We keep losing jobs at feed, cement and fertiliser plants where people still stack 25 to 50 kg bags by hand. I want us to build a four-axis palletizing robot arm with its own bag gripper, about 200 a year. It has to carry 180 kg, gripper included, at 3,100 mm from its swivel axis. It takes bags off a roller conveyor (60 mm rollers at 100 mm pitch) and stacks them 2 m high, measured from the floor, on 1,200 x 1,000 pallets centred 2.1 m from that axis. The bags must stay level. The robot and the bag each need to turn through at least 300°. Aim for 120°/s in the swivel, 100°/s in the arm's joints and 300°/s for turning the bag.

Floor space is tight: whatever it stands on gets 1 m x 1 m. Complete, it should stay under 2.2 t so a plant's own forklift can place it. Supply is three-phase 380 V, 9.5 kW at most, and air at 6 bar. The controller sits in a separate cabinet and the robot works inside a fence. The plants are dusty and get hosed down, so IP65. Some customers have their own grippers, so the tool face must follow ISO 9409-1-125-6-M10.

Factory cost should come in around 25,000 dollars. We're an iron foundry with a machine shop: patterns are fine, but there is no money for dies at this volume, and we don't make motors or precision gearboxes. Two fitters and a crane put each one together, so please don't design anything that needs more hands than that.

# The design

**What 180 kg at 3,100 mm asks**

The load alone tilts the swivel with 180 x 9.81 x 3.1 = 5.5 kNm. With a 1,300 mm lower arm and a 1,400 mm forearm, opened to 152° at most, shoulder to wrist is 2,620 mm. The shoulder stands 280 ahead of the swivel and the tool axis 200 ahead of the wrist, which gives 3,100.

Height matters as much. The gripper's underside hangs 503 below the tool face. On the floor, the arm would lift it only to about 1.63 m over the pallet's centre, too low for the last layer of a 2 m stack. A welded steel pedestal 820 high and 900 square raises that to 2.45 m, and the arm still reaches a pallet on the floor.

**Keeping the bag level without a motor**

A powered wrist pivot would need a fifth motor, brake and reducer, and would carry them at the far end of the arm. Two parallelograms do the job with iron: a rear rod along the lower arm, a triangular link at the elbow and a front rod along the forearm. The tool face then stays level by geometry, and the wrist needs only the motor that turns the bag. Leaving that drive out also serves the cost aim.

The rods work hard in a stop. At 1 g, with the load's centre about 550 below the wrist pivot, the moment is 180 x 9.81 x (0.20 + 0.55) = 1.3 kNm. The front rod's lever falls to 163 mm with the forearm raised, so it carries about 8 kN, and 9 kN with the wrist's own weight.

**Where the forearm gets its drive**

A motor and reducer at the elbow would be simple, but they weigh about 85 kg and ask 85 x 9.81 x 1.3 = 1.1 kNm more of the shoulder at full lean. I put them on the shoulder axis, opposite the lower arm's drive. A 550 mm crank and a drive rod carry the motion to the forearm's tail. The rod's own weight takes back part of that moment, and crank and rod add mass to the robot, but both drives become identical and their motor cables end at the turret.

The price is force in the rod. With the arm stretched, rod and crank are 22° from a line, so peak torque gives 12,250 / (0.55 x sin 22°) = 59 kN. The fork at each end of the rod therefore has a pair of 60 mm bore tapered roller bearings.

**Torque, and the spring that saves a larger gearbox**

Each shoulder motor gives 35 Nm. Through 159:1 at 85% that is 4,700 Nm. Weight asks an estimated 3,200 Nm of the forearm's drive, which is fine, but 7,500 Nm of the lower arm's. So a balancer runs from a pin 250 above the shoulder to the elbow. At full lean it pulls 13.8 kN on a 249 mm lever, 3.4 kNm, and leaves about 4,050 Nm. A gas cylinder would be more compact but needs recharging in the field; two nested coil springs don't.

Nine M16 screws hold each link to its reducer. By friction they pass 9 x 120 kN x 0.15 x 0.09 m = 14.6 kNm, above the 12.25 kNm peak. Three 20 mm dowels clock the joint and back it up in a crash.

The bag's axis has a 7.7 Nm motor and 81:1, so 530 Nm. Windings follow the supply: the shoulder motors turn at 3,150 rpm at full speed and make 315 V, the wrist's 327 V, both under 380 V.

**A swivel with the cables through its middle**

A motor on the swivel axis would block the cables. A hollow reducer leaves room for a tube of 78 mm bore, and a third motor of the shoulder's type drives it from the side through a 38:115 gear pair, 108:1 in all. Six motor cables and a conduit rise through the tube from a free loop of about 1.5 m in the base, which takes the twist. A fixed stop would cost part of the turn, so a dog swings under the turret and lets the full 360° through.

The conduit follows the rear rod, passes through the forearm and ends in a sealed box at the wrist. It carries the wrist motor's leads, the gripper's signals and air.

**Iron where it is big, aluminium where it is far out**

At 200 a year patterns pay and dies don't. Base, turret, arms, crank, rods and elbow link are sand cast in ductile iron. Welded boxes would need no patterns, but much more labour on every robot. Most of the castings' unmachined faces have 1.5° of draft. The arms are cored hollow with nominal walls of 12 and 10 mm, for the mass limit. The wrist is cast in A356 aluminium, because iron there would weigh about 2.7 times as much at the end of the forearm.

The lower arm's fork needs care. The balancer pulls outside it and the tapered bearings push its ears apart, so a web, 18 thick at its middle, ties them.

The arm's pivot shafts and pins are turned 42CrMo4. Motors, reducers, bearings, seals, cylinders and valves are bought.

**Lifting a bag from between rollers**

Suction is doubtful on dusty woven bags. Two combs of eight 12 mm stainless tines at 100 mm pitch pass between the rollers with 14 mm to spare on each side. A 63 mm cylinder shuts each comb. On its pulling side it gives 1,680 N, and on a 130 mm lever that is 219 Nm. A 50 kg bag in the fastest swing asks an estimated 280 Nm, so air alone fails. The cylinder's end lock adds 260 Nm. A press plate holds the bag from above.

**Two fitters and a crane**

The pedestal comes first, then base and turret, bolted together and lifted by four eyes. The lower arm hangs from an eye bolt while its reducer and motor go in from the side. Crank, forearm, drive rod, elbow link, wrist and levelling rods follow, then the balancer, hung with the arm upright where its springs pull least. Even there it is 6 mm too short for its pins, and a puller for about 6 kN, still to be designed, must stretch it on. Harness and gripper come last.

Each of the arm's undriven pivots is held by a nut, or by a screw with a plate or washer, so it can be opened again. Pairs of 8 mm holes zero each axis. The encoder batteries sit behind a hatch in the base.

**Check against the brief**

- 180 kg at 3,100 mm: reach met. Torque is met on estimated weights, 4,050 of 4,700 Nm at the lower arm's full lean; to be load tested. The strength of castings, pedestal and floor anchors isn't shown, and must be calculated, fatigue included, before release.
- 2 m stack on the given pallet: met. The gripper's underside still reaches 2.26 m at 2.55 m out.
- Turning: met, 360° for the robot and 360° for the bag while the gripper's hose is fitted.
- Speeds: bag 346°/s, met. The arm's joints are geared for 119°/s, but lifting the full load at full lean at 100°/s takes 4,050 x 1.75 / 0.85 = 8.3 kW from a 5.5 kW motor, so that is to be tested. Both joints lifting it at once would take 8.3 + 6.6 = 14.9 kW, over the supply's 9.5, so there 100°/s is missed. That stays open: it takes a supply above 14.9 kW, or may such lifts be slower? The swivel does 132°/s, but only 100°/s with 180 kg beyond 2.3 m, to spare its reducer. Missed there; 120°/s takes a larger, dearer reducer. Would 100 do?
- 25 to 50 kg bags: missed for those wider than 350 mm, which don't fit between the combs. For the rest, 479 Nm against 280 per comb, to be tested. Without air the lock alone doesn't cover the fastest swing and a bag could fly off, so each cylinder needs a lock well above 280 / 0.13 = 2,150 N, sized for the wider combs asked for below, and perhaps a larger bore.
- Level bags: met in geometry, by the two parallelograms: their rods measure 1,300 and 1,400, like the arms beside them. Tilt under load is to be measured.
- Two fitters and a crane: the order above is planned for them, with a press to close the balancer and the puller to hang it; to be tested.
- Conveyor pitch and tool face: met, with 14 mm free beside each tine, and six M10 on a 125 mm circle round an 80 mm pilot.
- Floor space: met, 900 x 900.
- Mass: estimates run from 1.7 to 1.9 t, under 2.2; to be weighed.
- Supply: voltage and air met. The motors' ratings add up to 18.5 kW, so the 9.5 kW limit depends on how the controller shares power; to be tested. The forearm's drive can ask 3,200 x 1.75 / 0.85 = 6.6 kW beside the lower arm's 8.3, so the controller, which isn't drawn here, must cap the robot's whole draw at 9.5 kW and slow such lifts.
- IP65: seals and gaskets are in place; to be tested.
- 25,000 dollars: not costed; castings, machining, bought parts and assembly have to be priced first. Served by the unpowered levelling, three equal large motors, two equal shoulder drives and castings without dies.

Weak spots that must still change: the combs leave 350 mm between their bars, so wide sacks don't fit. They must move apart and get longer tines to suit the widest sack our customers fill, which adds weight and load on the cylinders. The end buffers stop the loaded arm only from a quarter of full speed; a faster overrun crushes them. A safety-rated monitor must slow each arm joint, and any change of the angle between lower arm and forearm, to that quarter ahead of its stop, at a distance still to be worked out. None of these changes is in the model below yet; the combs, their locks, this monitor and the strength calculations hold up its release.

design.py (build123d, millimetres) builds the pieces and their assembly, and ends with product, the parts list, where each made piece names the folder of its shop programs. Its other words: bodies: what moves as one, the first standing still; joins: how the copies of a body hold; joints: a tree, each at 0 in the pose drawn; loops: pins that close a linkage; couples: gears, screws, belts and cables; followers: pushed along until they touch; springs: their two ends; cables: drawn only; order: each copy with the way it comes from, and how far; show: about six seconds of the product at work; stands: false if it is held, hung or bolted down; mounted: what a wall, door or bench holds; pushed: stays until it is moved on; yearly: how many are made in a year; spec: the ratings, loads, sizes and flows of such a product; drives: what moves each axis; tools: tool points with their payload; unit: two parts of one bought reducer or screw; tolerances: datums, sizes and fits that matter, by piece. Part 1 of 5:

FILE: design.py
"""Four-axis bag palletizing robot, 180 kg at 3,100 mm, on its pedestal and with its fork gripper."""

import math
from bisect import bisect
from functools import cache

from build123d import *


# ---------------------------------------------------------------- axes and pose
# Arm pieces are built with X along the link, Y across the robot and Z to its top; -Y is the balancer's side.
SHOULDER = (280, 750)  # J2 and J3 axis: ahead of J1, above the base's underside
ARM_L, FOREARM_L, CRANK_L = 1300, 1400, 550
TAIL_KINK = 6  # the forearm's tail bends toward the lower arm
REAR_PIN, FRONT_PIN = (-400, 175), (268, 241)  # short sides of the two levelling parallelograms
J4_AHEAD, TOOL_DROP = 200, 250  # tool face from the wrist pivot
SWING, LEAN, DIP, GRIP_TURN = -22, 41, 64, 22
BASE_FRONT, HOSE_HOME = -90, -30  # the middles of the travels of J1 and J4, where their cables lie untwisted
J1_RANGE, LEAN_RANGE, DIP_RANGE, J4_RANGE = (-180, 180), (-42, 84), (-15, 105), (-360, 360)
WORK_DIP = 22  # the forearm's dip at which the lower arm has its whole travel

# ---------------------------------------------------------------- shop standards
DRAFT = 1.5
LEAD_IN = 1
PRESS, SLIDE, BEARING_FIT, SLIP = 0.03, 0.03, 0.02, 0.05  # on a diameter: pins in their hosts, shafts in their links, bearing seats on shafts, pilots
SHIM = 0.5  # the forks' shims are cut in steps of 0.05 about this, and picked to preload the tapered bearings
DRILL_POINT = 140
FIXTURE_TAP = 10  # jacking holes, by which the castings are also screwed down for machining
# size: pitch, tap drill, clearance hole, head, counterbore
METRIC = {3: (0.5, 2.5, 3.4, 5.5, 6.5), 4: (0.7, 3.3, 4.5, 7, 8), 5: (0.8, 4.2, 5.5, 8.5, 10), 6: (1, 5, 6.6, 10, 11),
          8: (1.25, 6.8, 9, 13, 15), 10: (1.5, 8.5, 11, 16, 18), 12: (1.75, 10.2, 13.5, 18, 20),
          16: (2, 14, 17.5, 24, 26), 20: (2.5, 17.5, 22, 30, 33)}
CORD, GROOVE_W, GROOVE_DEPTH = 3, 4, 2.3  # O-rings
WAY_D, WAY_RING = 5, 12  # a grease way, and the mean diameter of the O-ring where it crosses a joint
MASTER_PIN, MASTER_DEPTH = 8, 12  # each axis is zeroed by a ground pin or gauge in two reamed holes
FOOT_TAP, HOLDER_PITCH, HOLDER_RISE, CONDUIT_D = 6, 44, 30, 28  # conduit holders

# ---------------------------------------------------------------- pedestal
PED_W, PED_H, PED_TOP = 900, 820, 38  # the top is faced flat after welding
LEG_W, RAIL_H, TUBE_WALL, TUBE_R = 120, 100, 5, 8
LEG_L, RAIL_L, LEG_AT = PED_H - PED_TOP, PED_W - 2 * LEG_W, (PED_W - LEG_W) / 2
VENT_D = 6
ANCHOR_W, ANCHOR_T, ANCHOR_HOLE, ANCHOR_AT = 200, 20, 22, [(40, 130), (130, 40)]  # for M20 floor anchors
LEVELLER, LEVELLER_AT = (16, 30), (40, 40)  # the frame is levelled on four screws and then grouted
PED_WINDOW = 460  # the base's cover comes out through it

# ---------------------------------------------------------------- base
BASE_W, FOOT_IN, FOOT_T, FOOT_R, RIB_T = 820, 172, 45, 110, 24
DRUM_R, DRUM_Z, DRUM_WALL = 305, (20, 195), 14
NECK_R, FLARE_R, FLARE_Z, BASE_TOP = 205, 250, 262, 302
WELL_R, DECK_Z, SCREW_LAND = 188, (222, 264), (204, 286)
SHOULDER_T, FLOOR_HOLE, FLOOR_LAND, CARRIER_RING = 24, 400, 18, 170
COVER_D, COVER_SCREWS = 446, (8, 424)
FEED_PAD = (204, 276, 70, 22)  # the floor is thicker from each foot to the cover's land, which it feeds as the iron freezes: radii, width and thickness
BASE_BOLTS = [(sx * x, sy * y) for sx in (-1, 1) for sy in (-1, 1) for x, y in ((350, 245), (245, 350))]
SPOT_D, SPOT_Z = 42, FOOT_T - 2  # spot faces under the bolts and the lifting eyes
BASE_DOWELS, DOWEL_HEAD, DOWEL_SHANK, DOWEL_LAND = [(-335, -335), (335, 335)], (20, 25), (12, 18), 5  # DIN 6321 locating pins, one round and one diamond
BASE_EYES, EYE_BOLT = (4, 820), (20, 30, 40, 72)  # DIN 580: thread, its length, the ring's bore and outside; the robot is lifted by these, folded
BASE_JACKS, JACK_RECESS = [(sx * 242, sy * 242) for sx in (-1, 1) for sy in (-1, 1)], (40, 8)
WAIST_INLET = (120, 240, 130)  # grease enters under the J1 reducer: angle, height and radius of its way
J1_MASTER = (234, 120)  # radius, and angle from the front
PORT_Z = 108
HATCH_Y, HATCH_SIZE, HATCH_OPENING, HATCH_T = -318, (164, 96), (122, 62), 2
PANEL_Y, PANEL_SIZE, PANEL_OPENING, PANEL_T = 390, (250, 160), (200, 120), 4  # connector box
BOX_Y, BASE_EARTH = 264, (78, 30)  # the box's back wall, whose grommet holds the cables, and the earth screw in it
FOAM_T, GASKET_T, SPACER_D = 3, 2, 8  # gaskets free and squeezed; steel spacers in their holes take the screws' force
PORT_TAP, PORT_DEPTH, PORT_EDGE, PORT_RIM = 5, 11, 9, 4
HAN_AT, HAN_CUTOUT, HAN_HOLES, HAN_LEVERS = [(-24, -38), (-24, 38)], (112, 36), (130, 32), 57  # two size 24B bulkhead housings, and their width over the levers
AIR_AT, AIR_HOLE, EARTH_AT, LUG_RING = (82, 22), 20, (82, -28), (6.4, 12, 1.2)
BOARD_SIZE, BOARD_T, BOARD_HOLES, BOARD_PLUG, STANDOFF_H = (112, 54), 1.6, (102, 44), (42, 0), 8
TUBE_D, TUBE_BORE, TUBE_PILOT, TUBE_FLANGE, TUBE_SCREWS, TUBE_Z = 90, 78, 98, (135, 8), (4, 118, 6), (238, 496)  # cable tube
POWER_D, WRIST_POWER_D, SIGNAL_D, WRIST_SIGNAL_D, GROMMET = 14, 10, 8, 7, (90, 2, 12)  # motor cables; the grommet's flange and its depth in the tube
POWER_LANES, SIGNAL_LANES, CONDUIT_LANE, LANE_R = (255, 305, 15), (215, 340, 50), (110, 20), 26  # places in the tube, from the turret's front
BATTERY_D, BATTERY_LANE, TUBE_BUSH = 6, 170, (70, 92, 12)  # the bush that rounds the tube's lower end: bore, flange and its height
# The cables lie free between the box's grommet and the tube's, in a loop round the base's floor: x, y, z, heading and climb. Their 1.5 m take J1's travel at 120 degrees a metre
SLACK_LOOP = [(55, 150, 104, -38, -5), (205, -40, 85, -85, -2), (30, -220, 80, -172, 0), (-175, -160, 85, -228, 3), (-190, -50, 95, -300, 5), (-105, 0, 107, 0, 8), (0, 0, 212, 0, 90)]

# ---------------------------------------------------------------- bought drives
# Cycloidal reducers, measured from the output face: output pilot, case pilots, flange, bores, stack, screws, and three dowels (diameter, length, angle).
# At J2, J3 and J4 the pilot centres, and the screws' friction passes the peak torque; the dowels clock the joint, and back it up to twice that torque, as in an emergency stop.
WAIST_RV = dict(out=300, pilot=360, rear=330, flange=(440, 59, 87), length=99, inset=10, bore=312, race=16, hollow=128, crank_r=108, planet=84,
                stack=(30, 20, 20, 14), posts=(122, 36, 84), case_screws=(16, 405, 12), out_r=122, out_angles=(36, 52, 68, 84), out_screw=16, through=False)
ARM_RV = dict(out=232, pilot=284, rear=284, flange=(325, 90, 115), length=128, inset=10, bore=250, race=17, hollow=44, crank_r=68, planet=96,
              stack=(36, 20, 26, 14), posts=(90, 43, 77), case_screws=(16, 304, 12), out_r=90, out_angles=(43, 60, 77), out_screw=16, through=True, dowel=(20, 45, 0))
WRIST_RV = dict(out=130, pilot=160, rear=160, flange=(190, 37, 55), length=74, inset=7, bore=142, race=11, hollow=26, crank_r=38, planet=52,
                stack=(24, 9, 14, 9), posts=(48, 45, 75), case_screws=(8, 175, 8), out_r=52, out_angles=(15, 45, 75), out_screw=10, through=False, dowel=(10, 30, 105))
WAIST_RATIO, ARM_RATIO, WRIST_RATIO = 35.61, 159, 81
DOWEL_OVER, DOWEL_HOLE_UNDER = 0.01, 0.02  # the press fit of the dowels of J2 and J3: they are ground m6, and their links are reamed under size
LINK_ZONE, TOOL_ZONE = 0.04, 0.03  # position zones of pilots and dowel holes: in those links; in the tool flange and the gripper's hub
ARM_DOWEL_PLAY, FLANGE_DOWEL_PLAY = 0.3, 0.2  # in the carriers of J2 and J3, which are ordered so, and in the tool flange: it takes up the scatter of a carrier's holes
DOWEL_PROUD = 21  # the dowels of J2 and J3 stand so far out of their links, clear of the floors of the carriers' holes
# AC servo motors: square flange, spigot, bolt circle, shaft with its tapped centre, key, and the ends of stator, brake and encoder cover.
BIG_MOTOR = dict(square=180, flange=20, spigot=114.3, circle=200, screw=12, shaft=(35, 58), centre=(8, 24), key=(10, 8, 40), rotor=104, ends=(188, 240, 280))
SMALL_MOTOR = dict(square=130, flange=13, spigot=110, circle=145, screw=8, shaft=(22, 42), centre=(6, 17), key=(6, 6, 28), rotor=70, ends=(152, 198, 235))
BIG_RING, SMALL_RING = 130, 120  # mean diameters of the O-rings under the motors
SOCKETS, PLUG_NUT, PLUG_L = ((30, 1.5), (22, 1)), 12, 28  # threads of the power and encoder sockets, and their plugs

# ---------------------------------------------------------------- waist gearing
WAIST_Z = 258  # the reducer's output face
MODULE, PINION_TEETH, WHEEL_TEETH, BACKLASH = 2.5, 38, 115, 0.1
GEAR_DISTANCE = MODULE * (PINION_TEETH + WHEEL_TEETH) / 2
J1_MOTOR_ANGLE, J1_MOTOR_Z = 256, 545
WHEEL_Z, WHEEL_T, WHEEL_BORE, WHEEL_RECESS, WHEEL_SCREWS = 437, 28, (108, 6), (220, 9), (6, 140, 8)
WHEEL_BEARING, TUBE_SEAL = (90, 115, 13), (90, 115, 12)  # 6818
CENTRE_BEARING = (110, 140, 16)  # 6822 in the reducer's carrier: it bears the weight of centre gear and wheel, and the 6818 keeps them from rising
PINION_Z, PINION_FACE, PINION_L, PINION_HUB, PINION_SCREW_Z = 435, 32, 98, 60, 78
RETAINER = (45, 6)

# ---------------------------------------------------------------- turret
SKIRT_R, SKIRT_Z, SKIRT_IN = 268, (306, 385), 248
TURRET_SEAT = WAIST_Z + WAIST_RV["flange"][2]
GEAR_ROOM, GEAR_DECK = (154, 472), (178, 492)  # radius and height, inside and outside
CHEEK_IN, CHEEK_OUT, CHEEK_WEB, CHEEK_R, SEAT_Y = 150, 220, 22, 190, 225
SILL_Z = 570
TURRET_SIDE = [(*SHOULDER, CHEEK_R), (70, 600, 0, 120), (20, 350, 0, 26), (320, 326, 0, 60), (408, 420, 0, 60)]
TURRET_FIN = [(*SHOULDER, CHEEK_R - 12), (SHOULDER[0] + REAR_PIN[0], SHOULDER[1] + REAR_PIN[1], 50), (-75, 620, 0, 400), (-85, 360, 0, 14), (200, 360, 0, 14)]
TURRET_TROUGH = [(-60, SILL_Z + 60, 0, 10), (-60, SKIRT_Z[1] + 1, 0, 10), (250, SKIRT_Z[1] + 1, 0, 10), (300, 352, 0, 20), (388, 428, 0, 40), (425, SILL_Z + 60, 0, 10)]
TURRET_POCKET = [(-40, SILL_Z + 50, 0, 12), (-40, SKIRT_Z[1] + 3, 0, 12), (290, SKIRT_Z[1] + 3, 0, 30), (372, 440, 0, 30), (392, SILL_Z + 30, 0, 12), (*SHOULDER, 10 - CHEEK_R), (90, SILL_Z + 90, 0, 12)]
CABLE_EYE = [(292, 492, 42), (262, 540, 14)]
BALANCER_UP, LUG_R = 250, 52
HUB_FACE = 135  # the output faces of the two shoulder reducers
TOWER_R, TOWER_WEB, MOTOR_PAD = 72, (75, -190, 26), 186
PLATE_R, PLATE_T, PLATE_SKIRT, PLATE_BOSS, PLATE_H, GREASE_R = 185, 34, 23, (130, 60), 70, 112  # motor plates, from the reducer's flange
PLATE_RECESS, PLATE_CEILING, PLATE_SUNK = 333, 38, 13
TOWER_PLUG = (-262, 440)  # the J1 grease outlet, in the side of the motor's tower

# ---------------------------------------------------------------- end stops
# Buffers meet J2, J3 and the angle between the arms just past the controller's limits. Each holds its drive's peak torque, and stops the loaded arm from a quarter of
# full speed before castings touch; a faster overrun crushes it, and it is renewed. The lugs' outlines are given on the turret, as they meet their buffers.
BUFFER_D, BUFFER_H, BUFFER_STUD, BUFFER_TAP, OVERRUN = 80, 30, (12, 20), 22, 0.6
SILL_BUFFER, BACK_BUFFER, DECK_BUFFER = (430, 60, 589), (388, -60, 545), (-100, 64, 505)  # J2 forward and J3 down; J2 back; J3 up
ARM_LUG_FACE, CRANK_LUG_FACE, CRANK_NOSE_FACE = BACK_BUFFER[0] - BUFFER_H, SILL_BUFFER[2] + BUFFER_H, DECK_BUFFER[2] + BUFFER_H
ARM_LUG, ARM_LUG_Y = [(272, 612, 0, 4), (326, 510, 0, 10), (ARM_LUG_FACE, 510, 0, 8), (ARM_LUG_FACE, 630, 0, 4)], -90
CRANK_LUG, CRANK_LUG_Y = [(330, CRANK_LUG_FACE, 0, 4), (468, CRANK_LUG_FACE, 0, 8), (468, 645, 0, 10), (412, 712, 0, 4)], (26, 98)
CRANK_NOSE = [(-165, CRANK_NOSE_FACE, 0, 6), (-56, CRANK_NOSE_FACE, 0, 10), (-22, 600, 0, 6), (-165, 590, 0, 6)]
ARM_ANGLES = (26, 152)  # the controller's limits on the angle between lower arm and forearm
STRETCH_BUFFER, FOLD_BUFFER = (790, 90), (338, -44, -69)  # on the arm's back: under the drive rod's eye; and under the crank's bridge, measured on the folded crank
# J1 turns a whole turn, so its stop is a dog that hangs on a pin in a cast slot under the turret; a lug on the base swings it against one side of its slot 3 degrees past either limit.
DOG_AT, DOG_T, DOG_SIDE, DOG_SWING, DOG_PLAY, DOG_PIN, DOG_HOLE = (285, 362), 25, [(0, 0, 30), (0, -146, 14)], 23, 1.5, (20, 70), 20.2
DOG_BOSS, BASE_LUG = (255, 330, 308, 66), (32, 300, 250)  # the boss's back, front, underside and half width; the lug's width, reach and top

# ---------------------------------------------------------------- pivots
ROD_BEARING, ROD_SEAL, ROD_NUT = (40, 68, 19), (50, 72, 8), (40, 58, 9)  # 32008, KM8
FORK_BEARING, FORK_SEAL, LINK_NUT = (60, 95, 23), (75, 95, 10), (60, 80, 11)  # 32012, KM12
ELBOW_BEARING, ELBOW_SEAL = (65, 100, 23), (80, 100, 10)  # 32013
SHAFT_SEAL, SLEEVE_SEAL, LINK_SEAL = (60, 95, 10), (72, 95, 10), (72, 100, 10)  # in the near elbow cap, the far one and the elbow link
FORK_SEAT, ELBOW_SEAT, SHAFT_PLATE = 63, 68, (67, 10)  # the links' bores for their shafts; the plate that draws a fork's shaft against its collar
# The levelling pivots' bearings stand back to back: the outer rings on a rib of the housing, the inner ones on a spacer that is ground to set their preload.
RIB_W, ROD_RIB, LINK_RIB, ROD_SPACER_D, LINK_SPACER_D = 8, 61, 86, 46, 67
EYE_BEARING = (40, 62, 28)  # GE40 UK-2RS, lined with PTFE fabric: it is never greased
ROD_CUP, FORK_CUP, EYE_CUP = 14.5, 17.5, 22  # widths of the outer rings; the elbow's are as wide as the forks'
RING_PRESS = 0.04  # a housing's bore is so much under its bearing's outer ring
FORK_BORE, ELBOW_BORE, ROD_BORE, EYE_BORE, WHEEL_SEAT = (bearing[1] - RING_PRESS for bearing in (FORK_BEARING, ELBOW_BEARING, ROD_BEARING, EYE_BEARING, WHEEL_BEARING))
HOST_T, PIN_PAD, PIN_TAIL, PIN_COLLAR, PIN_SCREW = 60, 40, 57, 16, 12
EYE_GAP, EYE_W, EYE_R = 5, 60, 56
ROD_CAP, FORK_CAP, ELBOW_CAP = (104, 12, (6, 86, 6)), (130, 12, (6, 113, 6)), (148, 14, (6, 124, 8))  # diameter, thickness, screws
CAP_TAP, CASE_TAP, MOTOR_TAP, SPIGOT_DEPTH = 14, 24, 20, 8  # depths of thread, and of a motor's spigot bore
ROD_NUT_PITCH, LINK_NUT_PITCH = 1.5, 2
FORK_PAD, ELBOW_PAD, DRIVE_PAD, TIP_PAD, HUB_PAD = 70, 80, 50, 48, 136  # radii of the machined pads
WASHER_D, WASHER_T = 50, 8
FORK_GAP, EAR_T, FORK_SPACER = 4, 40, 16
DRIVE_HALF, TIP_HALF, ELBOW_HALF = 36, 68, 72  # faces of the members that sit in forks
ELBOW_EAR, ELBOW_SPACER = (78, 138), 28
HOST_IN, HOST_OUT = 165, 165 + HOST_T  # faces on which the pins of the front rod and of the rear rod stand
BALANCER_Y = -270

# ---------------------------------------------------------------- arm castings
# Rows of a lofted link: x, underside, top, the two sides, edge radius.
ARM_ROWS = [(60, -136, 130, -124, 10, 26), (140, -146, 120, -124, 10, 26), (230, -142, 102, -120, 14, 26), (330, -128, 86, -114, 66, 26),
            (450, -121, 79, -107, 102, 26), (700, -120, 73, -105, 105, 26), (900, -120, 70, -113, 113, 26), (1100, -119, 76, -124, 124, 24),
            (1300, -114, 108, -125, 125, 20)]
ARM_WALL, ARM_HUB, ARM_EAR, ARM_GAP = 12, (162, 17), (122, 130), (1000, 88)
ARM_TIE, ARM_TIE_T, ARM_TIE_R = (1070, 1206), 18, 8  # a web ties the fork's ears against the thrust of their tapered bearings: its ends, thickness and fillets
ARM_ROOM_ROWS = [*ARM_ROWS[:-2], *((*row[:3], -ARM_GAP[1] - ARM_WALL, ARM_GAP[1] + ARM_WALL, row[5]) for row in ARM_ROWS[-2:])]  # the side walls thicken inward to the ears
HUB_POCKET, HUB_FLOOR, HUB_HOLE, PILOT_DEPTH = 130, 98, 110, 8
HUB_RIM = 24  # the rim of the arm's hub keeps this depth where it bridges the hollow, and is fed from both ends as the iron freezes
ARM_HOLE, ARM_WINDOW, WINDOW_RIM = (783, -30, 68), (800, 955, 24), (16, 126)
ARM_PAD, ARM_EYE_TAP = (590, 136), (16, 28)  # it takes an eye bolt by which the arm is held at assembly; the other links are slung through their holes
J2_MASTER, J3_MASTER = (200, 40), 98  # on the arm, in line with a hole in the turret when it is upright; beyond the elbow, with one in the forearm at a right angle
ARM_MASTER_DEPTH = ARM_EAR[1] - ARM_GAP[1] + 3  # the zeroing pin passes right through the ear
CRANK_Y, CRANK_HUB, CRANK_PARTING, CRANK_EAR = (20, 78), 150, 50, 80
CRANK_SIDE = [(0, 0, 112), (330, -42, 0, 400), (440, -40, 0, 100), (CRANK_L, 0, CRANK_EAR - 8), (440, 40, 0, 100), (330, 42, 0, 400)]
CRANK_BRIDGE = [(318, 0, 40), (440, -37, 0, 100), (CRANK_L, 0, CRANK_EAR - 11), (440, 37, 0, 100)]
CRANK_GAP = 362
CRANK_JACKS = [(205, 0), (255, 0)]
DRIVE_SIDE = [(0, 0, 68), (190, 12, 0, 220), (1120, 12, 0, 220), (ARM_L, 0, 68), (1190, 136, 0, 150), (130, 136, 0, 150)]
DRIVE_POCKET = [(140, 56, 28), (225, 32, 0, 100), (1095, 32, 0, 100), (1170, 58, 28), (1130, 116, 0, 40), (185, 116, 0, 40)]
DRIVE_T, DRIVE_WEB, DRIVE_EYE = 30, 9, 80
DRIVE_JACKS = [(x, 74) for x in (240, 650, 1070)]
FOREARM_ROWS = [(-547, -128, 16, -75, 75, 18), (-450, -72, 100, -74, 74, 20), (-350, -38, 150, -70, 70, 20), (-250, -26, 180, -66, 66, 20),
                (-100, -20, 190, -64, 64, 20), (100, -12, 183, -64, 64, 20), (300, -4, 167, -62, 62, 20), (500, -2, 153, -60, 60, 20),
                (700, -10, 138, -57, 57, 20), (900, -21, 119, -54, 54, 20), (1100, -32, 94, -52, 52, 20), (1250, -42, 70, -52, 52, 20),
                (1400, -50, 52, -56, 56, 18)]
FOREARM_WALL, FOREARM_ROOM, FOREARM_SECTIONS, TAIL_R, ELBOW_R, TIP_R = 10, (-385, 1320), 21, 84, 80, 62
TAIL_GAP = [(-640, 90, 40), (-640, -210, 40), (-290, -210, 20), (-300, -25, 20), (-470, 110, 20)]
FOREARM_HOLE, FOREARM_SLOT = (290, 76, 58), [(640, 62, 19), (880, 46, 19)]
FOREARM_PADS = [(1060, 32, -60, -6), (140, 118, 76, -14)]  # for conduit holders: x, z, y and slope
FOREARM_JACKS = [(-200, 80), (430, 76), (560, 72), (1200, 20)]
ROD_T = 18
FRONT_SIDE = [(0, 0, 48), (150, -33, 0, 300), (1250, -33, 0, 300), (FOREARM_L, 0, 48), (1250, 33, 0, 300), (150, 33, 0, 300)]
REAR_SIDE = [(0, 0, 48), (210, -6, 0, 300), (1130, -26, 0, 300), (ARM_L, 0, 48), (1130, 38, 0, 600), (170, 56, 0, 600)]
FRONT_JACKS, REAR_JACKS = [(x, 0) for x in (150, 700, 1250)], [(170, 20), (650, 16), (1130, 6)]
REAR_PADS, REAR_PAD_Z = (420, 900), 58
LINK_Y, LINK_PARTING, LINK_HUB, LINK_BOSSES = (175, 215), 195, 100, (60, 66)
LINK_SIDE = [(0, 0, 92), (*FRONT_PIN, 58), (-20, 250, 0, 1500), (*REAR_PIN, 52)]
LINK_WINDOW = [(20, 70, 0, 40), (200, 215, 0, 12), (-20, 196, 0, 1000), (-320, 180, 0, 10)]
LINK_JACKS, LINK_PAD = [(-230, 80), (170, 100), (-20, 223)], (-300, 206)
WRIST_RING, WRIST_BORE, WRIST_Z, WRIST_EAR, WRIST_WALL = 118, 176, (-135, -97), 68, (84, 108)
WRIST_NEAR = [(0, 0, 62), (85, -130, 0, 24), (270, -130, 0, 12), (270, -85, 0, 12), (130, -45, 0, 80)]
WRIST_FAR = [(0, 0, 62), (85, -130, 0, 24), (300, -130, 0, 12), (318, -60, 0, 12)]
# The frame that reaches the front rod's pin leans outward from a line that falls from the pivot; its outline is measured along that line and up the frame.
FRAME_FALL, FRAME_LEAN, FRAME_T = 16, 20, 22
WRIST_FRAME = [(14, 8, 36), (304, 4, 12), (243, 325, 0, 8), (139, 325, 0, 8)]
WRIST_GUSSET = [(0, 0, 40), (62, 42, 12), (22, 72, 12)]  # joins the leaning frame to the far ear
WRIST_WINDOW = [(112, 78, 16), (246, 62, 16), (202, 226, 12)]
WRIST_SCREWS = (8, 208, 8)
ADAPTER_D, ADAPTER_Z, ADAPTER_ROOM, ADAPTER_PLAY = 230, (-170, -95), 120, 0.25
FLANGE_SPIGOT, FLANGE_BORE, ADAPTER_GREASE = (50, 4), 30, -142
FLANGE_D, FLANGE_T, FLANGE_PILOT, FLANGE_SCREWS, FLANGE_DOWEL = 160, 25, (80, 8), (6, 125, 10), 10  # tool face to ISO 9409-1-125-6-M10
WRIST_OUTLET, J4_MASTER = (180, 17, 35), 60  # grease leaves under the J4 reducer: angle, height and radius of its way; the angle of the flange's zero hole
JUNCTION = (84, 60, 50)  # the sealed box in which the conduit ends

# ---------------------------------------------------------------- balancer, measured from its upper pin
BARREL_D, BARREL_WALL, BARREL_AT = 194, 12, (105, 800)
BARREL_PLAY, BARREL_GREASE = 0.4, 250  # honed cylinder tube, its bore H8; it is greased through a nipple in the guide ring's track
LUG_W, LUG_T, LUG_LIP, HEAD_T, HEAD_SPIGOT = 124, 36, 57, 20, 10
END_T, END_SCREWS = 22, (12, 182, 6)
PISTON_ROD, BUSH = (40, 750, 20), (50, 44)  # diameter, length, thread; outside, length
BUSH_HEAD, BUSH_GREASE, WIPER = (64, 22), (44, 9), (40, 50, 7)  # the bush's head holds a grease room, its nipple and a wiper
EYE_L, EYE_SHANK, EYE_HEAD, EYE_STUD = 130, 56, 48, 28
PISTON_T, PISTON_HUB, PISTON_HOLES, GUIDE_RING = 24, (25, 6), (6, 64, 10), (158, 18)  # air passes through the piston, so the barrel needs no breather
# Two shot-peened springs pull 6.3 kN with the arm upright and 13.8 kN at full lean, 73 mm short of solid. Their wire then bears 340 and 740 MPa; a usual cycle spans 230 MPa.
SPRINGS, SPRING_FREE = [(166, 18, 15), (116, 12, 21)], 855  # outside, wire, coils, and the outer one's free length
SPRING_STEPS, SPRING_PILOT = (6, 10), (88, 8)  # the inner spring's seats on piston and cap
SPRING_SLEEVE = (126, 3, 375)  # outside, wall, length: it stands between the springs and keeps both straight

# ---------------------------------------------------------------- gripper, measured from the tool face
HUB_D, HUB_H, HUB_SCREWS, HUB_BORE, HUB_RECESS = 200, 50, (8, 170, 10), 40, (96, 12)
HUB_PILOT, WASHER_10 = 3, (10.5, 20, 2)  # the hub stands in a bare milled seat of the deck
DECK_SIZE, DECK_T = (560, 330), 15
DECK_DOWEL_HOLE = FLANGE_DOWEL + 0.1  # the deck slides onto the hub's dowel
BEAM_W, BEAM_WALL, BEAM_WEB, BEAM_L, BEAM_X = 60, 6, 26, 820, 250
BLOCK_H, BLOCK_PITCH, BLOCK_FOOT = 36.5, 105, 15  # UCP205
COMB_Y, COMB_SHAFT, COMB_MIDDLE, COMB_SHAFT_L, CROSS_PIN, CROSS_PIN_L = 185, 25, 30, 560, 8, 60
CLAW_X, CLAW_T, CLAW_HUB, CLAW_FACE = 205, 20, 32, 15
CLAW_SIDE = [(0, 0, CLAW_HUB), (-62, -34, 0, 14), (CLAW_FACE, -130, 0, 12), (CLAW_FACE, -284, 0, 6), (46, -284, 0, 10), (60, -70, 0, 120)]
BAR_L, BAR_SIZE, BAR_DROPS = 750, (25, 30), (160, 260)
TINES, TINE_PITCH, TINE_D, TINE_HOLE, TINE_DROP, TINE_REACH, TINE_R, TINE_TOP = 8, 100, 12, 12.2, 335, 165, 30, 143
TINE_DOG = (4, 3, 4.1)  # the upper screw's dog point and its hole in the tine, which set its height and direction
LEVER_X, LEVER_L, LEVER_T, LEVER_SET, CLEVIS_PIN = 130, 135, 15, -107, 16
LUG_Y, LUG_DROP, LUG_SIZE, LUG_PITCH = -138, 48, 56, 32
COMB_STROKE, PRESS_STROKE = 80, 150
RAM_BORE, RAM_SQUARE, RAM_CAP, RAM_ENDS = 63, 75, 34, (32, 153 + COMB_STROKE)  # ISO 15552; it locks itself when the comb is shut
PRESS_BODY, PRESS_HOLES, PRESS_FOOT_HOLES, PRESS_PLATE = (54, 120, 205), (28, 64), (28, 100), (440, 200, 4)
VALVE_X, VALVE_SIZE, VALVE_PITCH, VALVE_STEP, DECK_HOLDER_X = 170, (60, 130, 48), 116, 30, 246


def polar(radius, angle, about=(0, 0)):
    return about[0] + radius * math.cos(math.radians(angle)), about[1] + radius * math.sin(math.radians(angle))


def plus(a, b):
    return a[0] + b[0], a[1] + b[1]


def heading(a, b):
    return math.degrees(math.atan2(b[1] - a[1], b[0] - a[0]))


def circle_of(screws, start=0):
    """The centres of a bolt circle (count, diameter, ...)."""
    return [polar(screws[1] / 2, start + 360 * k / screws[0]) for k in range(screws[0])]


def corners(w, h):
    return [(sx * w / 2, sy * h / 2) for sx in (-1, 1) for sy in (-1, 1)]


def output_holes(rv):
    """A reducer's output screws stand in three groups, between its crankshafts."""
    return [polar(rv["out_r"], 120 * k + a) for k in range(3) for a in rv["out_angles"]]


def output_dowels(rv):
    return circle_of((3, 2 * rv["out_r"]), rv["dowel"][2])


def motor_bolts(motor):
    return circle_of((4, motor["circle"]), 45)


def cap_tap(cap):
    return CAP_TAP + cap[2][2] - 6


def port_holes(size):
    return corners(size[0] - 2 * PORT_EDGE, size[1] - 2 * PORT_EDGE)


ELBOW = polar(ARM_L, 90 - LEAN, SHOULDER)
WRIST = polar(FOREARM_L, -DIP, ELBOW)
TAIL = polar(CRANK_L, 180 + TAIL_KINK)
CRANK_PIN = polar(CRANK_L, 180 + TAIL_KINK - DIP, SHOULDER)
REAR_FOOT, BALANCER_FOOT = plus(SHOULDER, REAR_PIN), plus(SHOULDER, (0, BALANCER_UP))
J1_MOTOR = polar(GEAR_DISTANCE, J1_MOTOR_ANGLE)
HUB_Y = HUB_FACE + PILOT_DEPTH
TURRET_PILOT, PLATE_PILOT = (rv["length"] - rv["flange"][2] + 2 for rv in (WAIST_RV, ARM_RV))
TAIL_EAR, WRIST_EARS = [(half + FORK_GAP, half + FORK_GAP + EAR_T) for half in (DRIVE_HALF, TIP_HALF)]
ROD_RIB_AT, LINK_RIB_AT = PIN_COLLAR + ROD_BEARING[2], HOST_IN + LINK_SEAL[2] + 3 + FORK_BEARING[2]
ROD_STACK, LINK_STACK = ROD_RIB_AT + RIB_W + ROD_BEARING[2], LINK_RIB_AT + RIB_W + FORK_BEARING[2]
LINK_BACK = LINK_STACK + 5
# The bores of a rod's eye and of the elbow link from the cap's side, as steps (diameter, depth): seat, rib, seat, seal.
ROD_EYE_BORES, LINK_BORES = ([(bore, face - rib_at - RIB_W), (rib, face - rib_at), (bore, width - seal[2]), (seal[1], width)] for bore, rib, rib_at, face, width, seal in (
    (ROD_BORE, ROD_RIB, ROD_RIB_AT, EYE_GAP + EYE_W, EYE_W, ROD_SEAL), (FORK_BORE, LINK_RIB, LINK_RIB_AT, LINK_BACK, LINK_BACK - HOST_IN, LINK_SEAL)))
BALANCER_L = math.dist(ELBOW, BALANCER_FOOT)
PISTON_AT, SPRING_FLOOR = BALANCER_L - EYE_L - PISTON_ROD[1] - PISTON_HUB[0], BARREL_AT[1] - HEAD_SPIGOT
SPRING_ENDS = [(PISTON_AT, SPRING_FLOOR), (PISTON_AT + SPRING_STEPS[0], SPRING_FLOOR - SPRING_STEPS[1])]
DECK_UNDER = -HUB_H - DECK_T
COMB_Z = DECK_UNDER - BEAM_W - BLOCK_H
RAM_FROM, RAM_TO = (LUG_Y, DECK_UNDER - LUG_DROP), polar(LEVER_L, LEVER_SET, (COMB_Y, COMB_Z))
RAM_L = math.dist(RAM_FROM, RAM_TO)
TINE_XS = [(k - (TINES - 1) / 2) * TINE_PITCH for k in range(TINES)]
TINE_Y = CLAW_FACE - BAR_SIZE[0] / 2
UP, DOWN = (Align.CENTER, Align.CENTER, Align.MIN), (Align.CENTER, Align.CENTER, Align.MAX)
CUT = Mode.SUBTRACT


# ---------------------------------------------------------------- sketches and features that many pieces share
def normals_of(wheels):
    return [heading(a, b) - math.degrees(math.acos((a[2] - b[2]) / math.dist(a[:2], b[:2]))) for a, b in zip(wheels, [*wheels[1:], wheels[0]])]


def grown(wheels, by=0):
    """The circles of an outline, offset outward; a corner (x, y, 0, fillet) becomes the circle of its fillet."""
    if all(len(w) == 3 for w in wheels):
        return [(x, y, r + by) for x, y, r in wheels]
    normals, circles = normals_of(wheels), []
    for k, wheel in enumerate(wheels):
        turn = (normals[k] - normals[k - 1] + 180) % 360 - 180
        r = math.copysign(wheel[-1], turn)
        circles.append((*polar(-r / math.cos(math.radians(turn / 2)), normals[k - 1] + turn / 2, wheel), r) if len(wheel) > 3 else wheel)
    return grown(circles, by)


def belt(wheels):
    """The outline that a belt takes anticlockwise round circles (x, y, r) and filleted corners; a negative r presses in from outside."""
    wheels = grown(wheels)
    normals = normals_of(wheels)
    edges = []
    for k, (x, y, r) in enumerate(wheels):
        come, go, after = normals[k - 1], normals[k], wheels[(k + 1) % len(wheels)]
        sweep = (go - come) % 360 if r > 0 else -((come - go) % 360)
        edges.append(Edge.make_three_point_arc(*(polar(r, a, (x, y)) for a in (come, come + sweep / 2, go))))
        edges.append(Edge.make_line(polar(r, go, (x, y)), polar(after[2], go, after)))
    return Face(Wire(edges))


def outline(wheels):
    """A belt, or the circle itself if there is only one."""
    return belt(wheels) if len(wheels) > 1 else Face(Wire.make_circle(wheels[0][2], Plane(origin=wheels[0][:2])))


def box_wheels(x0, x1, y0, y1, r):
    return [(x0 + r, y0 + r, r), (x1 - r, y0 + r, r), (x1 - r, y1 - r, r), (x0 + r, y1 - r, r)]


def mound(wheels, height, edge=0, draft=DRAFT):
    """A drafted body standing on XY, with its top edge rounded."""
    with BuildPart() as part:
        extrude(outline(wheels), amount=height, taper=draft)
        if edge:
            fillet(part.faces().sort_by(Axis.Z)[-1].edges(), edge)
    return part.part


def side_mound(wheels, start, end, edge=0, draft=DRAFT):
    """The same on an outline in XZ, rising from y = start to y = end."""
    body = mound(wheels, abs(end - start), edge, draft)
    return Plane.XZ.offset(-start) * (body if end < start else body.mirror(Plane.XY))


def slab(wheels, y0, y1, edge=0, parting=0):
    """A cast body on an outline in XZ, drafted both ways from its parting."""
    with BuildPart() as part:
        add([side_mound(wheels, parting, y, min(edge, abs(y - parting) / 1.5)) for y in (y0, y1)])
    return part.part


def window(wheels, y0, y1, parting=0):
    """A cast opening, narrowest at the parting."""
    lean = math.tan(math.radians(DRAFT))
    with BuildPart() as part:
        add([side_mound(grown(wheels, abs(y - parting) * lean), y, parting) for y in (y0, y1)])
    return part.part


def row_at(rows, x):
    """The row at x, on smooth curves that pass through the given rows and never overshoot them."""
    rates = [[(v - u) / (b[0] - a[0]) for u, v in zip(a, b)] for a, b in zip(rows, rows[1:])]
    slopes = [rates[0], *([2 * p * q / (p + q) if p * q > 0 else 0 for p, q in zip(a, b)] for a, b in zip(rates, rates[1:])), rates[-1]]
    k = min(bisect([r[0] for r in rows], x), len(rows) - 1) - 1
    h = rows[k + 1][0] - rows[k][0]
    t = (x - rows[k][0]) / h
    return [(1 + 2 * t) * (1 - t) ** 2 * a + t * (1 - t) ** 2 * h * p + t * t * (3 - 2 * t) * b + t * t * (t - 1) * h * q
            for a, b, p, q in zip(rows[k], rows[k + 1], slopes[k], slopes[k + 1])]


def flow(rows, wall=0, span=(), count=17):
    """A link lofted through its rows, parted at y = 0; with a wall, the room inside it over a span, which follows the outside section by section."""
    start, end = rows[0][0], rows[-1][0]
    with BuildPart() as part:
        for k in range(count):
            x, z0, z1, y0, y1, r = row_at(rows, start + (end - start) * k / (count - 1))
            with BuildSketch(Plane.YZ.offset(x)) as section:
                if wall:
                    with Locations(((y0 + y1) / 2, (z0 + z1) / 2)):
                        RectangleRounded(y1 - y0 - 2 * wall, z1 - z0 - 2 * wall, r - wall + 4)
                else:
                    d0, d1 = (abs(y) * math.tan(math.radians(DRAFT)) for y in (y0, y1))
                    Polygon((0, z0), (y1, z0 + d1), (y1, z1 - d1), (0, z1), (y0, z1 - d0), (y0, z0 + d0), align=None)
                    fillet([v for v in section.vertices() if v.X < -1], r)
                    fillet([v for v in section.vertices() if v.X > 1], r * math.tanh(0.7 * y1 / r))
        loft()
        for x, keep in zip(span, (Keep.TOP, Keep.BOTTOM)):
            split(bisect_by=Plane.YZ.offset(x), keep=keep)
    return part.part


def spun(points):
    """A body of revolution about Z through (diameter, z) points; a third number rounds that corner."""
    with BuildPart() as part:
        with BuildSketch(Plane.XZ) as section:
            Polygon(*[(p[0] / 2, p[1]) for p in points], align=None)
            for d, z, r in (p for p in points if len(p) > 2):
                fillet(section.vertices().sort_by_distance((d / 2, z, 0))[0], r)
        revolve(axis=Axis.Z)
    return part.part


def stepped(start, steps, lead=LEAD_IN, inside=False):
    """(diameter, z) points of a row of steps (diameter, to z), with a chamfer on each edge that stands out."""
    sign = -1 if inside else 1
    air = 1e4 if inside else 0
    around = [air, *(d for d, _ in steps), air]
    points, z0 = [], start
    for k, (d, z1) in enumerate(steps):
        low, high = (min(lead, sign * (d - other) / 4) if sign * (d - other) > 0.2 else 0 for other in (around[k], around[k + 2]))
        points += [(d - 2 * sign * low, z0), (d, z0 + low)] if low else [(d, z0)]
        points += [(d, z1 - high), (d - 2 * sign * high, z1)] if high else [(d, z1)]
        z0 = z1
    return points

def turned(start, outside, bores=(), lead=LEAD_IN):
    """The half section of a turned piece: steps outside and in the bore, both from z = start; a bore of 0 is solid."""
    end = outside[-1][1]
    inner = [(max(d, 0), z) if (d > 2 * lead) else (0, z) for d, z in stepped(start, bores, lead, inside=True)] if bores else [(0, start), (0, end)]
    points = [*stepped(start, outside, lead), *inner[::-1]]
    return Face(Wire.make_polygon([(d / 2, 0, z) for k, (d, z) in enumerate(points) if (d, z) != points[k - 1]]))


def seat(*steps, through=False):
    """A machined bore going down from z = 0 in steps (diameter, depth), with lead-ins; through: it has one at its far end too."""
    points, top = [(0, 1), (steps[0][0] + 2 * LEAD_IN, 1)], 0
    for k, (d, depth) in enumerate(steps):
        points += [(d + 2 * LEAD_IN, 0), (d, -LEAD_IN)] if k == 0 else [(d, -top)]
        points += [(d, -depth)]
        top = depth
    if through:
        points[-1:] = [(d, LEAD_IN - depth), (d + 2 * LEAD_IN, -depth)]
    return spun([*points, (0, -depth)])


@cache
def tapped(size, depth, through=False):
    """A tapped hole going down from z = 0; a blind one is drilled three pitches deeper."""
    pitch, drill = METRIC[size][:2]
    floor = depth + 3 * pitch
    end = [(0, -depth)] if through else [(drill, -depth), (drill, -floor), (0, -floor - drill / 2 / math.tan(math.radians(DRILL_POINT / 2)))]
    return spun([(0, 2), (size, 2), (size, -depth), *end])


@cache
def plain_hole(d, depth, head=0, sunk=0):
    """A drilled hole going down from z = 0, with a counterbore if a head is sunk."""
    return spun([(0, 2), (head or d, 2), *([(head, -sunk), (d, -sunk)] if head else []), (d, -depth), (0, -depth)])


def clearance(size, depth, sunk=0):
    return plain_hole(METRIC[size][2], depth, METRIC[size][4] if sunk else 0, sunk)


def ring_groove(mean):
    return spun([(mean - GROOVE_W, 1), (mean + GROOVE_W, 1), (mean + GROOVE_W, -GROOVE_DEPTH), (mean - GROOVE_W, -GROOVE_DEPTH)])


def facing(point, y, way):
    """The place on a link's side at (x, z) whose own Z points outward, toward way * Y."""
    return Pos(point[0], y, point[1]) * Rot(-90 * way, 0, 0)


def radial(angle, radius, z):
    """The place on a round face about Z whose own Z points outward."""
    return Rot(0, 0, angle) * Pos(radius, 0, z) * Rot(0, 90, 0)


def on_link(angle):
    """Carries what is drawn on the turret over to a link that stands at that angle on the shoulder."""
    return Rot(0, angle, 0) * Pos(-SHOULDER[0], 0, -SHOULDER[1])


FLIP = Rot(180, 0, 0)


def spots(place, points):
    return [place * Pos(x, y) for x, y in points]


def cut_at(places, tool):
    """Takes a tool body out of the piece that is being built, at each place."""
    add([place * tool for place in places], mode=CUT)


def holder_holes(place):
    return spots(place, [(-HOLDER_PITCH / 2, 0), (HOLDER_PITCH / 2, 0)])


def grease_way(port, size, mouth, reach, drop):
    """A tapped port whose way runs inward, and turns up to its mouth in an O-ring's recess."""
    cut_at([port], tapped(size, PORT_DEPTH))
    cut_at([port], plain_hole(METRIC[size][1], reach + WAY_D))
    cut_at([mouth], plain_hole(WAY_D, drop, WAY_RING + CORD, GROOVE_DEPTH))


def gear_outline(teeth):
    """Involute teeth of 20 degrees, one of them centred on X."""
    pitch_r, angle = MODULE * teeth / 2, math.radians(20)
    base_r, root_r, tip_r = pitch_r * math.cos(angle), pitch_r - 1.25 * MODULE, pitch_r + MODULE

    def half_width(r):
        a = math.acos(min(base_r / r, 1))
        return math.degrees((math.pi * MODULE / 2 - BACKLASH) / (2 * pitch_r) + math.tan(angle) - angle - math.tan(a) + a)

    radii, edges = (root_r, pitch_r - MODULE / 8, tip_r), []
    for k in range(teeth):
        mid = 360 * k / teeth
        rise, fall = ([polar(r, mid + way * half_width(r)) for r in radii] for way in (-1, 1))
        edges += [Edge.make_three_point_arc(*rise), Edge.make_line(rise[-1], fall[-1]), Edge.make_three_point_arc(*fall[::-1]),
                  Edge.make_line(fall[0], polar(root_r, mid + 360 / teeth - half_width(root_r)))]
    return Face(Wire(edges))


# ---------------------------------------------------------------- castings: each has its body, its cored room, and the finished piece
def port_place(y):
    return facing((0, PORT_Z), y, 1 if y > 0 else -1)


def port_plug(y, opening, depth):
    """The cored opening through the base's wall at the battery hatch or the connector box."""
    with BuildPart() as part:
        with BuildSketch(Plane(port_place(y)).offset(5)):
            RectangleRounded(*opening, 10)
        extrude(amount=-depth - 5)
    return part.part


BOX_BACK = port_place(BOX_Y)


@cache
def base_body(stock=0):
    half, low = BASE_W / 2, DRUM_Z[0]
    foot = [(FOOT_IN + 10, FOOT_IN + 10, 10), (half - 20, FOOT_IN + 20, 20), (half - FOOT_R, half - FOOT_R, FOOT_R), (FOOT_IN + 20, half - 20, 20)]
    with BuildPart() as rib:
        with BuildSketch(Plane.XY.offset(FOOT_T - 5)):
            with Locations(((200 + half - 14) / 2, FOOT_IN + 3 + RIB_T / 2)):
                RectangleRounded(half - 14 - 200, RIB_T, 8)
        with BuildSketch(Plane.XY.offset(DRUM_Z[1] - 14)):
            with Locations(((200 + DRUM_R + 5) / 2, FOOT_IN + 3 + RIB_T / 2)):
                RectangleRounded(DRUM_R + 5 - 200, RIB_T - 7, 7)
        loft()
        fillet(rib.faces().sort_by(Axis.Z)[-1].edges(), 5)
        mirror(about=Plane((0, 0, 0), z_dir=(1, -1, 0)))
    with BuildPart() as part:
        add(spun([(0, FLOOR_LAND - stock), (COVER_D + 4, FLOOR_LAND - stock), (COVER_D + 6, low), (2 * DRUM_R, low), (2 * DRUM_R - 9, DRUM_Z[1], 22), (2 * NECK_R, DRUM_Z[1], 16), (2 * NECK_R, FLARE_Z, 30),
                  (2 * FLARE_R, BASE_TOP - 8, 4), (2 * FLARE_R - 0.5, BASE_TOP + stock), (0, BASE_TOP + stock)]))
        with PolarLocations(0, 4):
            add(Pos(0, 0, low) * mound(foot, FOOT_T - low, 5))
            add(Pos(0, 0, low) * mound(foot, low + stock).mirror(Plane.XY))
            add(rib.part)
        for y, (w, h) in ((HATCH_Y, HATCH_SIZE), (PANEL_Y, PANEL_SIZE)):
            y0, y1 = sorted((y / 2, y + math.copysign(20, y)))
            pad = mound(box_wheels(-w / 2 - 12, w / 2 + 12, y0, y1, 8), PORT_Z + h / 2 + PORT_RIM - low, 7)
            add(Pos(0, 0, low) * pad.split(Plane(port_place(y)), Keep.BOTTOM))
        width, reach, top = BASE_LUG
        add(Rot(0, 0, BASE_FRONT + 180) * Pos(0, 0, PORT_Z) * mound(box_wheels(NECK_R - 20, reach, -width / 2 - 3, width / 2 + 3, 8), top - PORT_Z, 4))
    return part.part


@cache
def base_room(stock=0):
    inner, low, ceiling = DRUM_R - DRUM_WALL, DRUM_Z[0], DRUM_Z[1] - SHOULDER_T
    with BuildPart() as part:
        add(spun([(0, -10), (2 * inner, -10), (2 * inner, low), (COVER_D + 6, low), (COVER_D + 4, FLOOR_LAND - stock), (FLOOR_HOLE, FLOOR_LAND - stock),
                  (FLOOR_HOLE, low + DRUM_WALL + 4, 3), (COVER_D, low + DRUM_WALL + 4), (COVER_D + 30, low + DRUM_WALL),
                  (2 * inner, low + DRUM_WALL, 10), (2 * inner - 9, ceiling, 14), (2 * NECK_R - 50, ceiling, 14),
                  (2 * NECK_R - 54, DECK_Z[0] + 6, 10), *((SCREW_LAND[k], DECK_Z[0] + z) for k, z in ((1, 6), (1, -stock), (0, -stock), (0, 6))),
                  (TUBE_D + 6, DECK_Z[0] + 6), (TUBE_D + 6, DECK_Z[1]), (2 * WELL_R, DECK_Z[1], 8), (2 * WELL_R + 3, BASE_TOP + 10), (0, BASE_TOP + 10)]))
        start, end, width, thick = FEED_PAD
        with PolarLocations(0, 4, 45):
            add(Pos(0, 0, low) * mound(box_wheels(start, end, -width / 2, width / 2, 10), thick, 1.5), mode=CUT)
        fillet(part.edges(Select.NEW), 2)
        side = PANEL_OPENING[0] / 2 + DRUM_WALL
        add(Pos(0, 0, low) * mound(box_wheels(-side, side, BOX_Y - DRUM_WALL, PANEL_Y, 10), DRUM_Z[1] - low, draft=0), mode=CUT)
        add([port_plug(HATCH_Y, HATCH_OPENING, 70), port_plug(PANEL_Y, PANEL_OPENING, PANEL_Y - BOX_Y), BOX_BACK * plain_hole(TUBE_BORE, DRUM_WALL + 2)])
    return part.part


def jack_recess():
    return Pos(0, 0, -5) * mound([(0, 0, JACK_RECESS[0] / 2)], JACK_RECESS[1] + 5, 3, 5)


BASE_UNDER, EARTH_BOSS = Pos(0, 0, FLOOR_LAND) * FLIP, BOX_BACK * Pos(*BASE_EARTH)
EYE_SEATS = [Rot(0, 0, 45 + 90 * k) * Pos(BASE_EYES[1] / 2, 0, SPOT_Z) for k in range(BASE_EYES[0])]
BOLT_SEATS = spots(Pos(0, 0, SPOT_Z), BASE_BOLTS)
INLET_PORT, INLET_MOUTH = radial(WAIST_INLET[0], NECK_R, WAIST_INLET[1]), Pos(*polar(WAIST_INLET[2], WAIST_INLET[0]), WAIST_Z)
BASE_MASTER = Pos(*polar(J1_MASTER[0], BASE_FRONT + J1_MASTER[1]), BASE_TOP)


def make_base():
    with BuildPart() as part:
        add(base_body())
        add(base_room(), mode=CUT)
        cut_at([Pos(0, 0, DECK_Z[1])], seat((WAIST_RV["out"], DECK_Z[1] - WAIST_Z)))
        cut_at([Pos(0, 0, WAIST_Z)], seat(TUBE_SEAL[1:]))
        cut_at([Pos(0, 0, WAIST_Z)], ring_groove(CARRIER_RING))
        cut_at(spots(BASE_UNDER, circle_of(COVER_SCREWS)), tapped(PORT_TAP, PORT_DEPTH))
        cut_at([EARTH_BOSS], tapped(6, DRUM_WALL, True))
        cut_at(spots(Pos(0, 0, WAIST_Z), output_holes(WAIST_RV)), clearance(WAIST_RV["out_screw"], 45))
        cut_at(BOLT_SEATS + EYE_SEATS, Pos(0, 0, 1) * plain_hole(SPOT_D, 1))
        cut_at(BOLT_SEATS, clearance(20, SPOT_Z))
        cut_at(EYE_SEATS, tapped(EYE_BOLT[0], SPOT_Z, True))
        cut_at([Pos(x, y) * FLIP for x, y in BASE_DOWELS], seat((DOWEL_HEAD[0], FOOT_T)))
        grease_way(INLET_PORT, FIXTURE_TAP, INLET_MOUTH, NECK_R - WAIST_INLET[2], WAIST_Z - WAIST_INLET[1])
        cut_at([BASE_MASTER], plain_hole(MASTER_PIN, MASTER_DEPTH))
        cut_at(spots(Pos(), BASE_JACKS), jack_recess())
        cut_at(spots(Pos(0, 0, FOOT_T), BASE_JACKS), tapped(FIXTURE_TAP, FOOT_T, True))
        for y, size in ((HATCH_Y, HATCH_SIZE), (PANEL_Y, PANEL_SIZE)):
            cut_at(spots(port_place(y), port_holes(size)), tapped(PORT_TAP, PORT_DEPTH))
    return part.part


TURRET_JACKS = [polar(234, a) for a in (90, 150, 180, 210)]
TURRET_DRAINS = [(296, -100), (296, 100)]
LUG_HEAD = [(*BALANCER_FOOT, LUG_R), *((BALANCER_FOOT[0] + dx, BALANCER_FOOT[1] + LUG_R - 11, 12) for dx in (20, -20))]  # the casting stands on this flat
FIN_JACKS = [(-40, 800), (0, 900), (10, 700)]
DECK_JACKS = [polar(112, a) for a in (100, 205)]  # they are plugged, and vent the gear room at a grease change
J1_SEAT, TOWER_PORT = Pos(*J1_MOTOR, J1_MOTOR_Z), facing((J1_MOTOR[0], TOWER_PLUG[1]), TOWER_PLUG[0], -1)
TURRET_BUFFERS = [*(Pos(SILL_BUFFER[0], way * SILL_BUFFER[1], SILL_BUFFER[2]) for way in (-1, 1)), Pos(BACK_BUFFER) * Rot(0, -90, 0), Pos(DECK_BUFFER)]
DOG_PLACE = Pos(DOG_AT[0], 0, DOG_AT[1]) * Plane.YZ.location
DOG_PIN_HOLE, DOG_PIN_DEPTH = DOG_PLACE * Pos(0, 0, 90), 90 + DOG_AT[0] - DOG_BOSS[0]
TURRET_MASTERS = [Pos(*polar(*J1_MASTER), SKIRT_Z[1] + 2), facing(plus(SHOULDER, (-J2_MASTER[1], J2_MASTER[0])), -CHEEK_OUT, -1)]


def buffer_boss(depth, root):
    """A boss under a buffer's seat at z = 0, which narrows to its root in the wall."""
    return spun([(0, -depth), (root, -depth), (BUFFER_D + 4, -BUFFER_TAP, 8), (BUFFER_D + 4, 0, 2), (0, 0)])


def dog_slot():
    (_, _, head), (_, tip, toe) = DOG_SIDE
    with BuildPart() as part:
        extrude(belt(grown([(0, 0, head), *((*polar(-tip, way * DOG_SWING - 90), toe) for way in (-1, 1))], DOG_PLAY)), amount=DOG_T / 2 + DOG_PLAY, both=True)
    return part.part


@cache
def turret_body(stock=0):
    x, z = SHOULDER
    with BuildPart() as cheeks:
        add(slab(TURRET_SIDE, -CHEEK_OUT, CHEEK_OUT, 18))
        with BuildSketch(Plane.YZ.offset(-200)):
            with Locations((0, SILL_Z + 300)):
                RectangleRounded(2 * CHEEK_IN, 600, 40)
        extrude(amount=800, mode=CUT)
        extrude(Plane.XZ * belt(TURRET_TROUGH), amount=CHEEK_IN - 1, both=True, mode=CUT)
        add(slab(TURRET_POCKET, CHEEK_WEB - CHEEK_OUT, CHEEK_OUT - CHEEK_WEB, 8), mode=CUT)
    with BuildPart() as part:
        add(cheeks.part)
        add(spun([(0, SKIRT_Z[0]), (2 * SKIRT_R - 6, SKIRT_Z[0]), (2 * SKIRT_R, SKIRT_Z[0] + 3), (2 * SKIRT_R - 4, SKIRT_Z[1] + 2, 14),
                  (2 * GEAR_DECK[0] + 36, SKIRT_Z[1] + 2, 12), (2 * GEAR_DECK[0], 430, 60), (2 * GEAR_DECK[0], GEAR_DECK[1], 34),
                  (TUBE_FLANGE[0] + 10, GEAR_DECK[1]), (TUBE_FLANGE[0] + 10, TUBE_Z[1] + stock), (0, TUBE_Z[1] + stock)]))
        add(Pos(0, 0, SKIRT_Z[1] - 10) * mound([(*J1_MOTOR, TOWER_R), TOWER_WEB], J1_MOTOR_Z - SKIRT_Z[1] - 14))
        add(J1_SEAT * spun([(0, -80), (2 * TOWER_R - 20, -80), (MOTOR_PAD - 6, -28), (0, -28)]))
        add(J1_SEAT * Pos(0, 0, stock) * mound(box_wheels(-MOTOR_PAD / 2, MOTOR_PAD / 2, -MOTOR_PAD / 2, MOTOR_PAD / 2, 16), 32 + stock, 6, 0).mirror(Plane.XY))
        add([place * buffer_boss(depth, root) for place, (depth, root) in zip(TURRET_BUFFERS, ((80, 20), (80, 20), (36, 70), (44, 80)))])
        add(slab(box_wheels(*DOG_BOSS[:3], SKIRT_Z[1] - 1, 8), -DOG_BOSS[3], DOG_BOSS[3], 6))
        add(DOG_PLACE * dog_slot(), mode=CUT)
        add(TOWER_PORT * spun([(0, -14), (34, -14), (29, 0, 2), (0, 0)]))
        add(side_mound(TURRET_FIN, CHEEK_OUT - CHEEK_WEB - 6, CHEEK_OUT - 2, 8))
        add(slab([(*REAR_FOOT, LUG_R + 6)], HOST_IN, HOST_OUT + stock, parting=CHEEK_OUT - CHEEK_WEB))
        add(slab([(*BALANCER_FOOT, LUG_R - 6), (x, z + 120, 75)], 3 - CHEEK_OUT, -CHEEK_IN - 20, 6, parting=-CHEEK_IN - 40))
        add(slab(LUG_HEAD, -SEAT_Y - stock, HOST_T - SEAT_Y, parting=-CHEEK_IN - 40))
        for way in (-1, 1):
            add(side_mound([(x, z, ARM_RV["flange"][0] / 2 + 2)], way * (CHEEK_OUT - 10), way * (SEAT_Y + stock)))
    return part.part


@cache
def turret_room(stock=0):
    seat_d, top = WAIST_RV["rear"], WAIST_Z + WAIST_RV["length"] + 2
    with BuildPart() as part:
        add(spun([(0, 290), (2 * SKIRT_IN, 290), (2 * SKIRT_IN, TURRET_SEAT + 6), (2 * SKIRT_IN - 8, TURRET_SEAT + 10), (WAIST_RV["flange"][0] + 6, TURRET_SEAT + 10), (WAIST_RV["flange"][0] + 6, TURRET_SEAT - stock),
                  (seat_d - 10, TURRET_SEAT - stock), (seat_d - 10, top + 22), (2 * GEAR_ROOM[0], 420), (2 * GEAR_ROOM[0], GEAR_ROOM[1] - 4), (2 * GEAR_ROOM[0] - 8, GEAR_ROOM[1]),
                  (TUBE_D, GEAR_ROOM[1]), (TUBE_D, GEAR_DECK[1] + 20), (0, GEAR_DECK[1] + 20)]))
        add(J1_SEAT * spun([(0, -156), (BIG_MOTOR["spigot"] - 20, -156), (BIG_MOTOR["spigot"] - 8, -150), (BIG_MOTOR["spigot"] - 8, 15), (0, 15)]))
        extrude(Pos(0, 0, J1_MOTOR_Z - 150) * belt([(*J1_MOTOR, 40), (TOWER_WEB[0] - 8, TOWER_WEB[1], 9)]), amount=104)  # keeps the tower's web thin
        extrude(Plane.XZ * belt(CABLE_EYE), amount=CHEEK_OUT + 20, both=True)
    return part.part


def motor_features(pad):
    """The spigot bore, O-ring groove and screw holes for a 180 mm motor flange."""
    cut_at([pad], seat((BIG_MOTOR["spigot"], SPIGOT_DEPTH)))
    cut_at([pad], ring_groove(BIG_RING))
    cut_at(spots(pad, motor_bolts(BIG_MOTOR)), tapped(BIG_MOTOR["screw"], MOTOR_TAP))
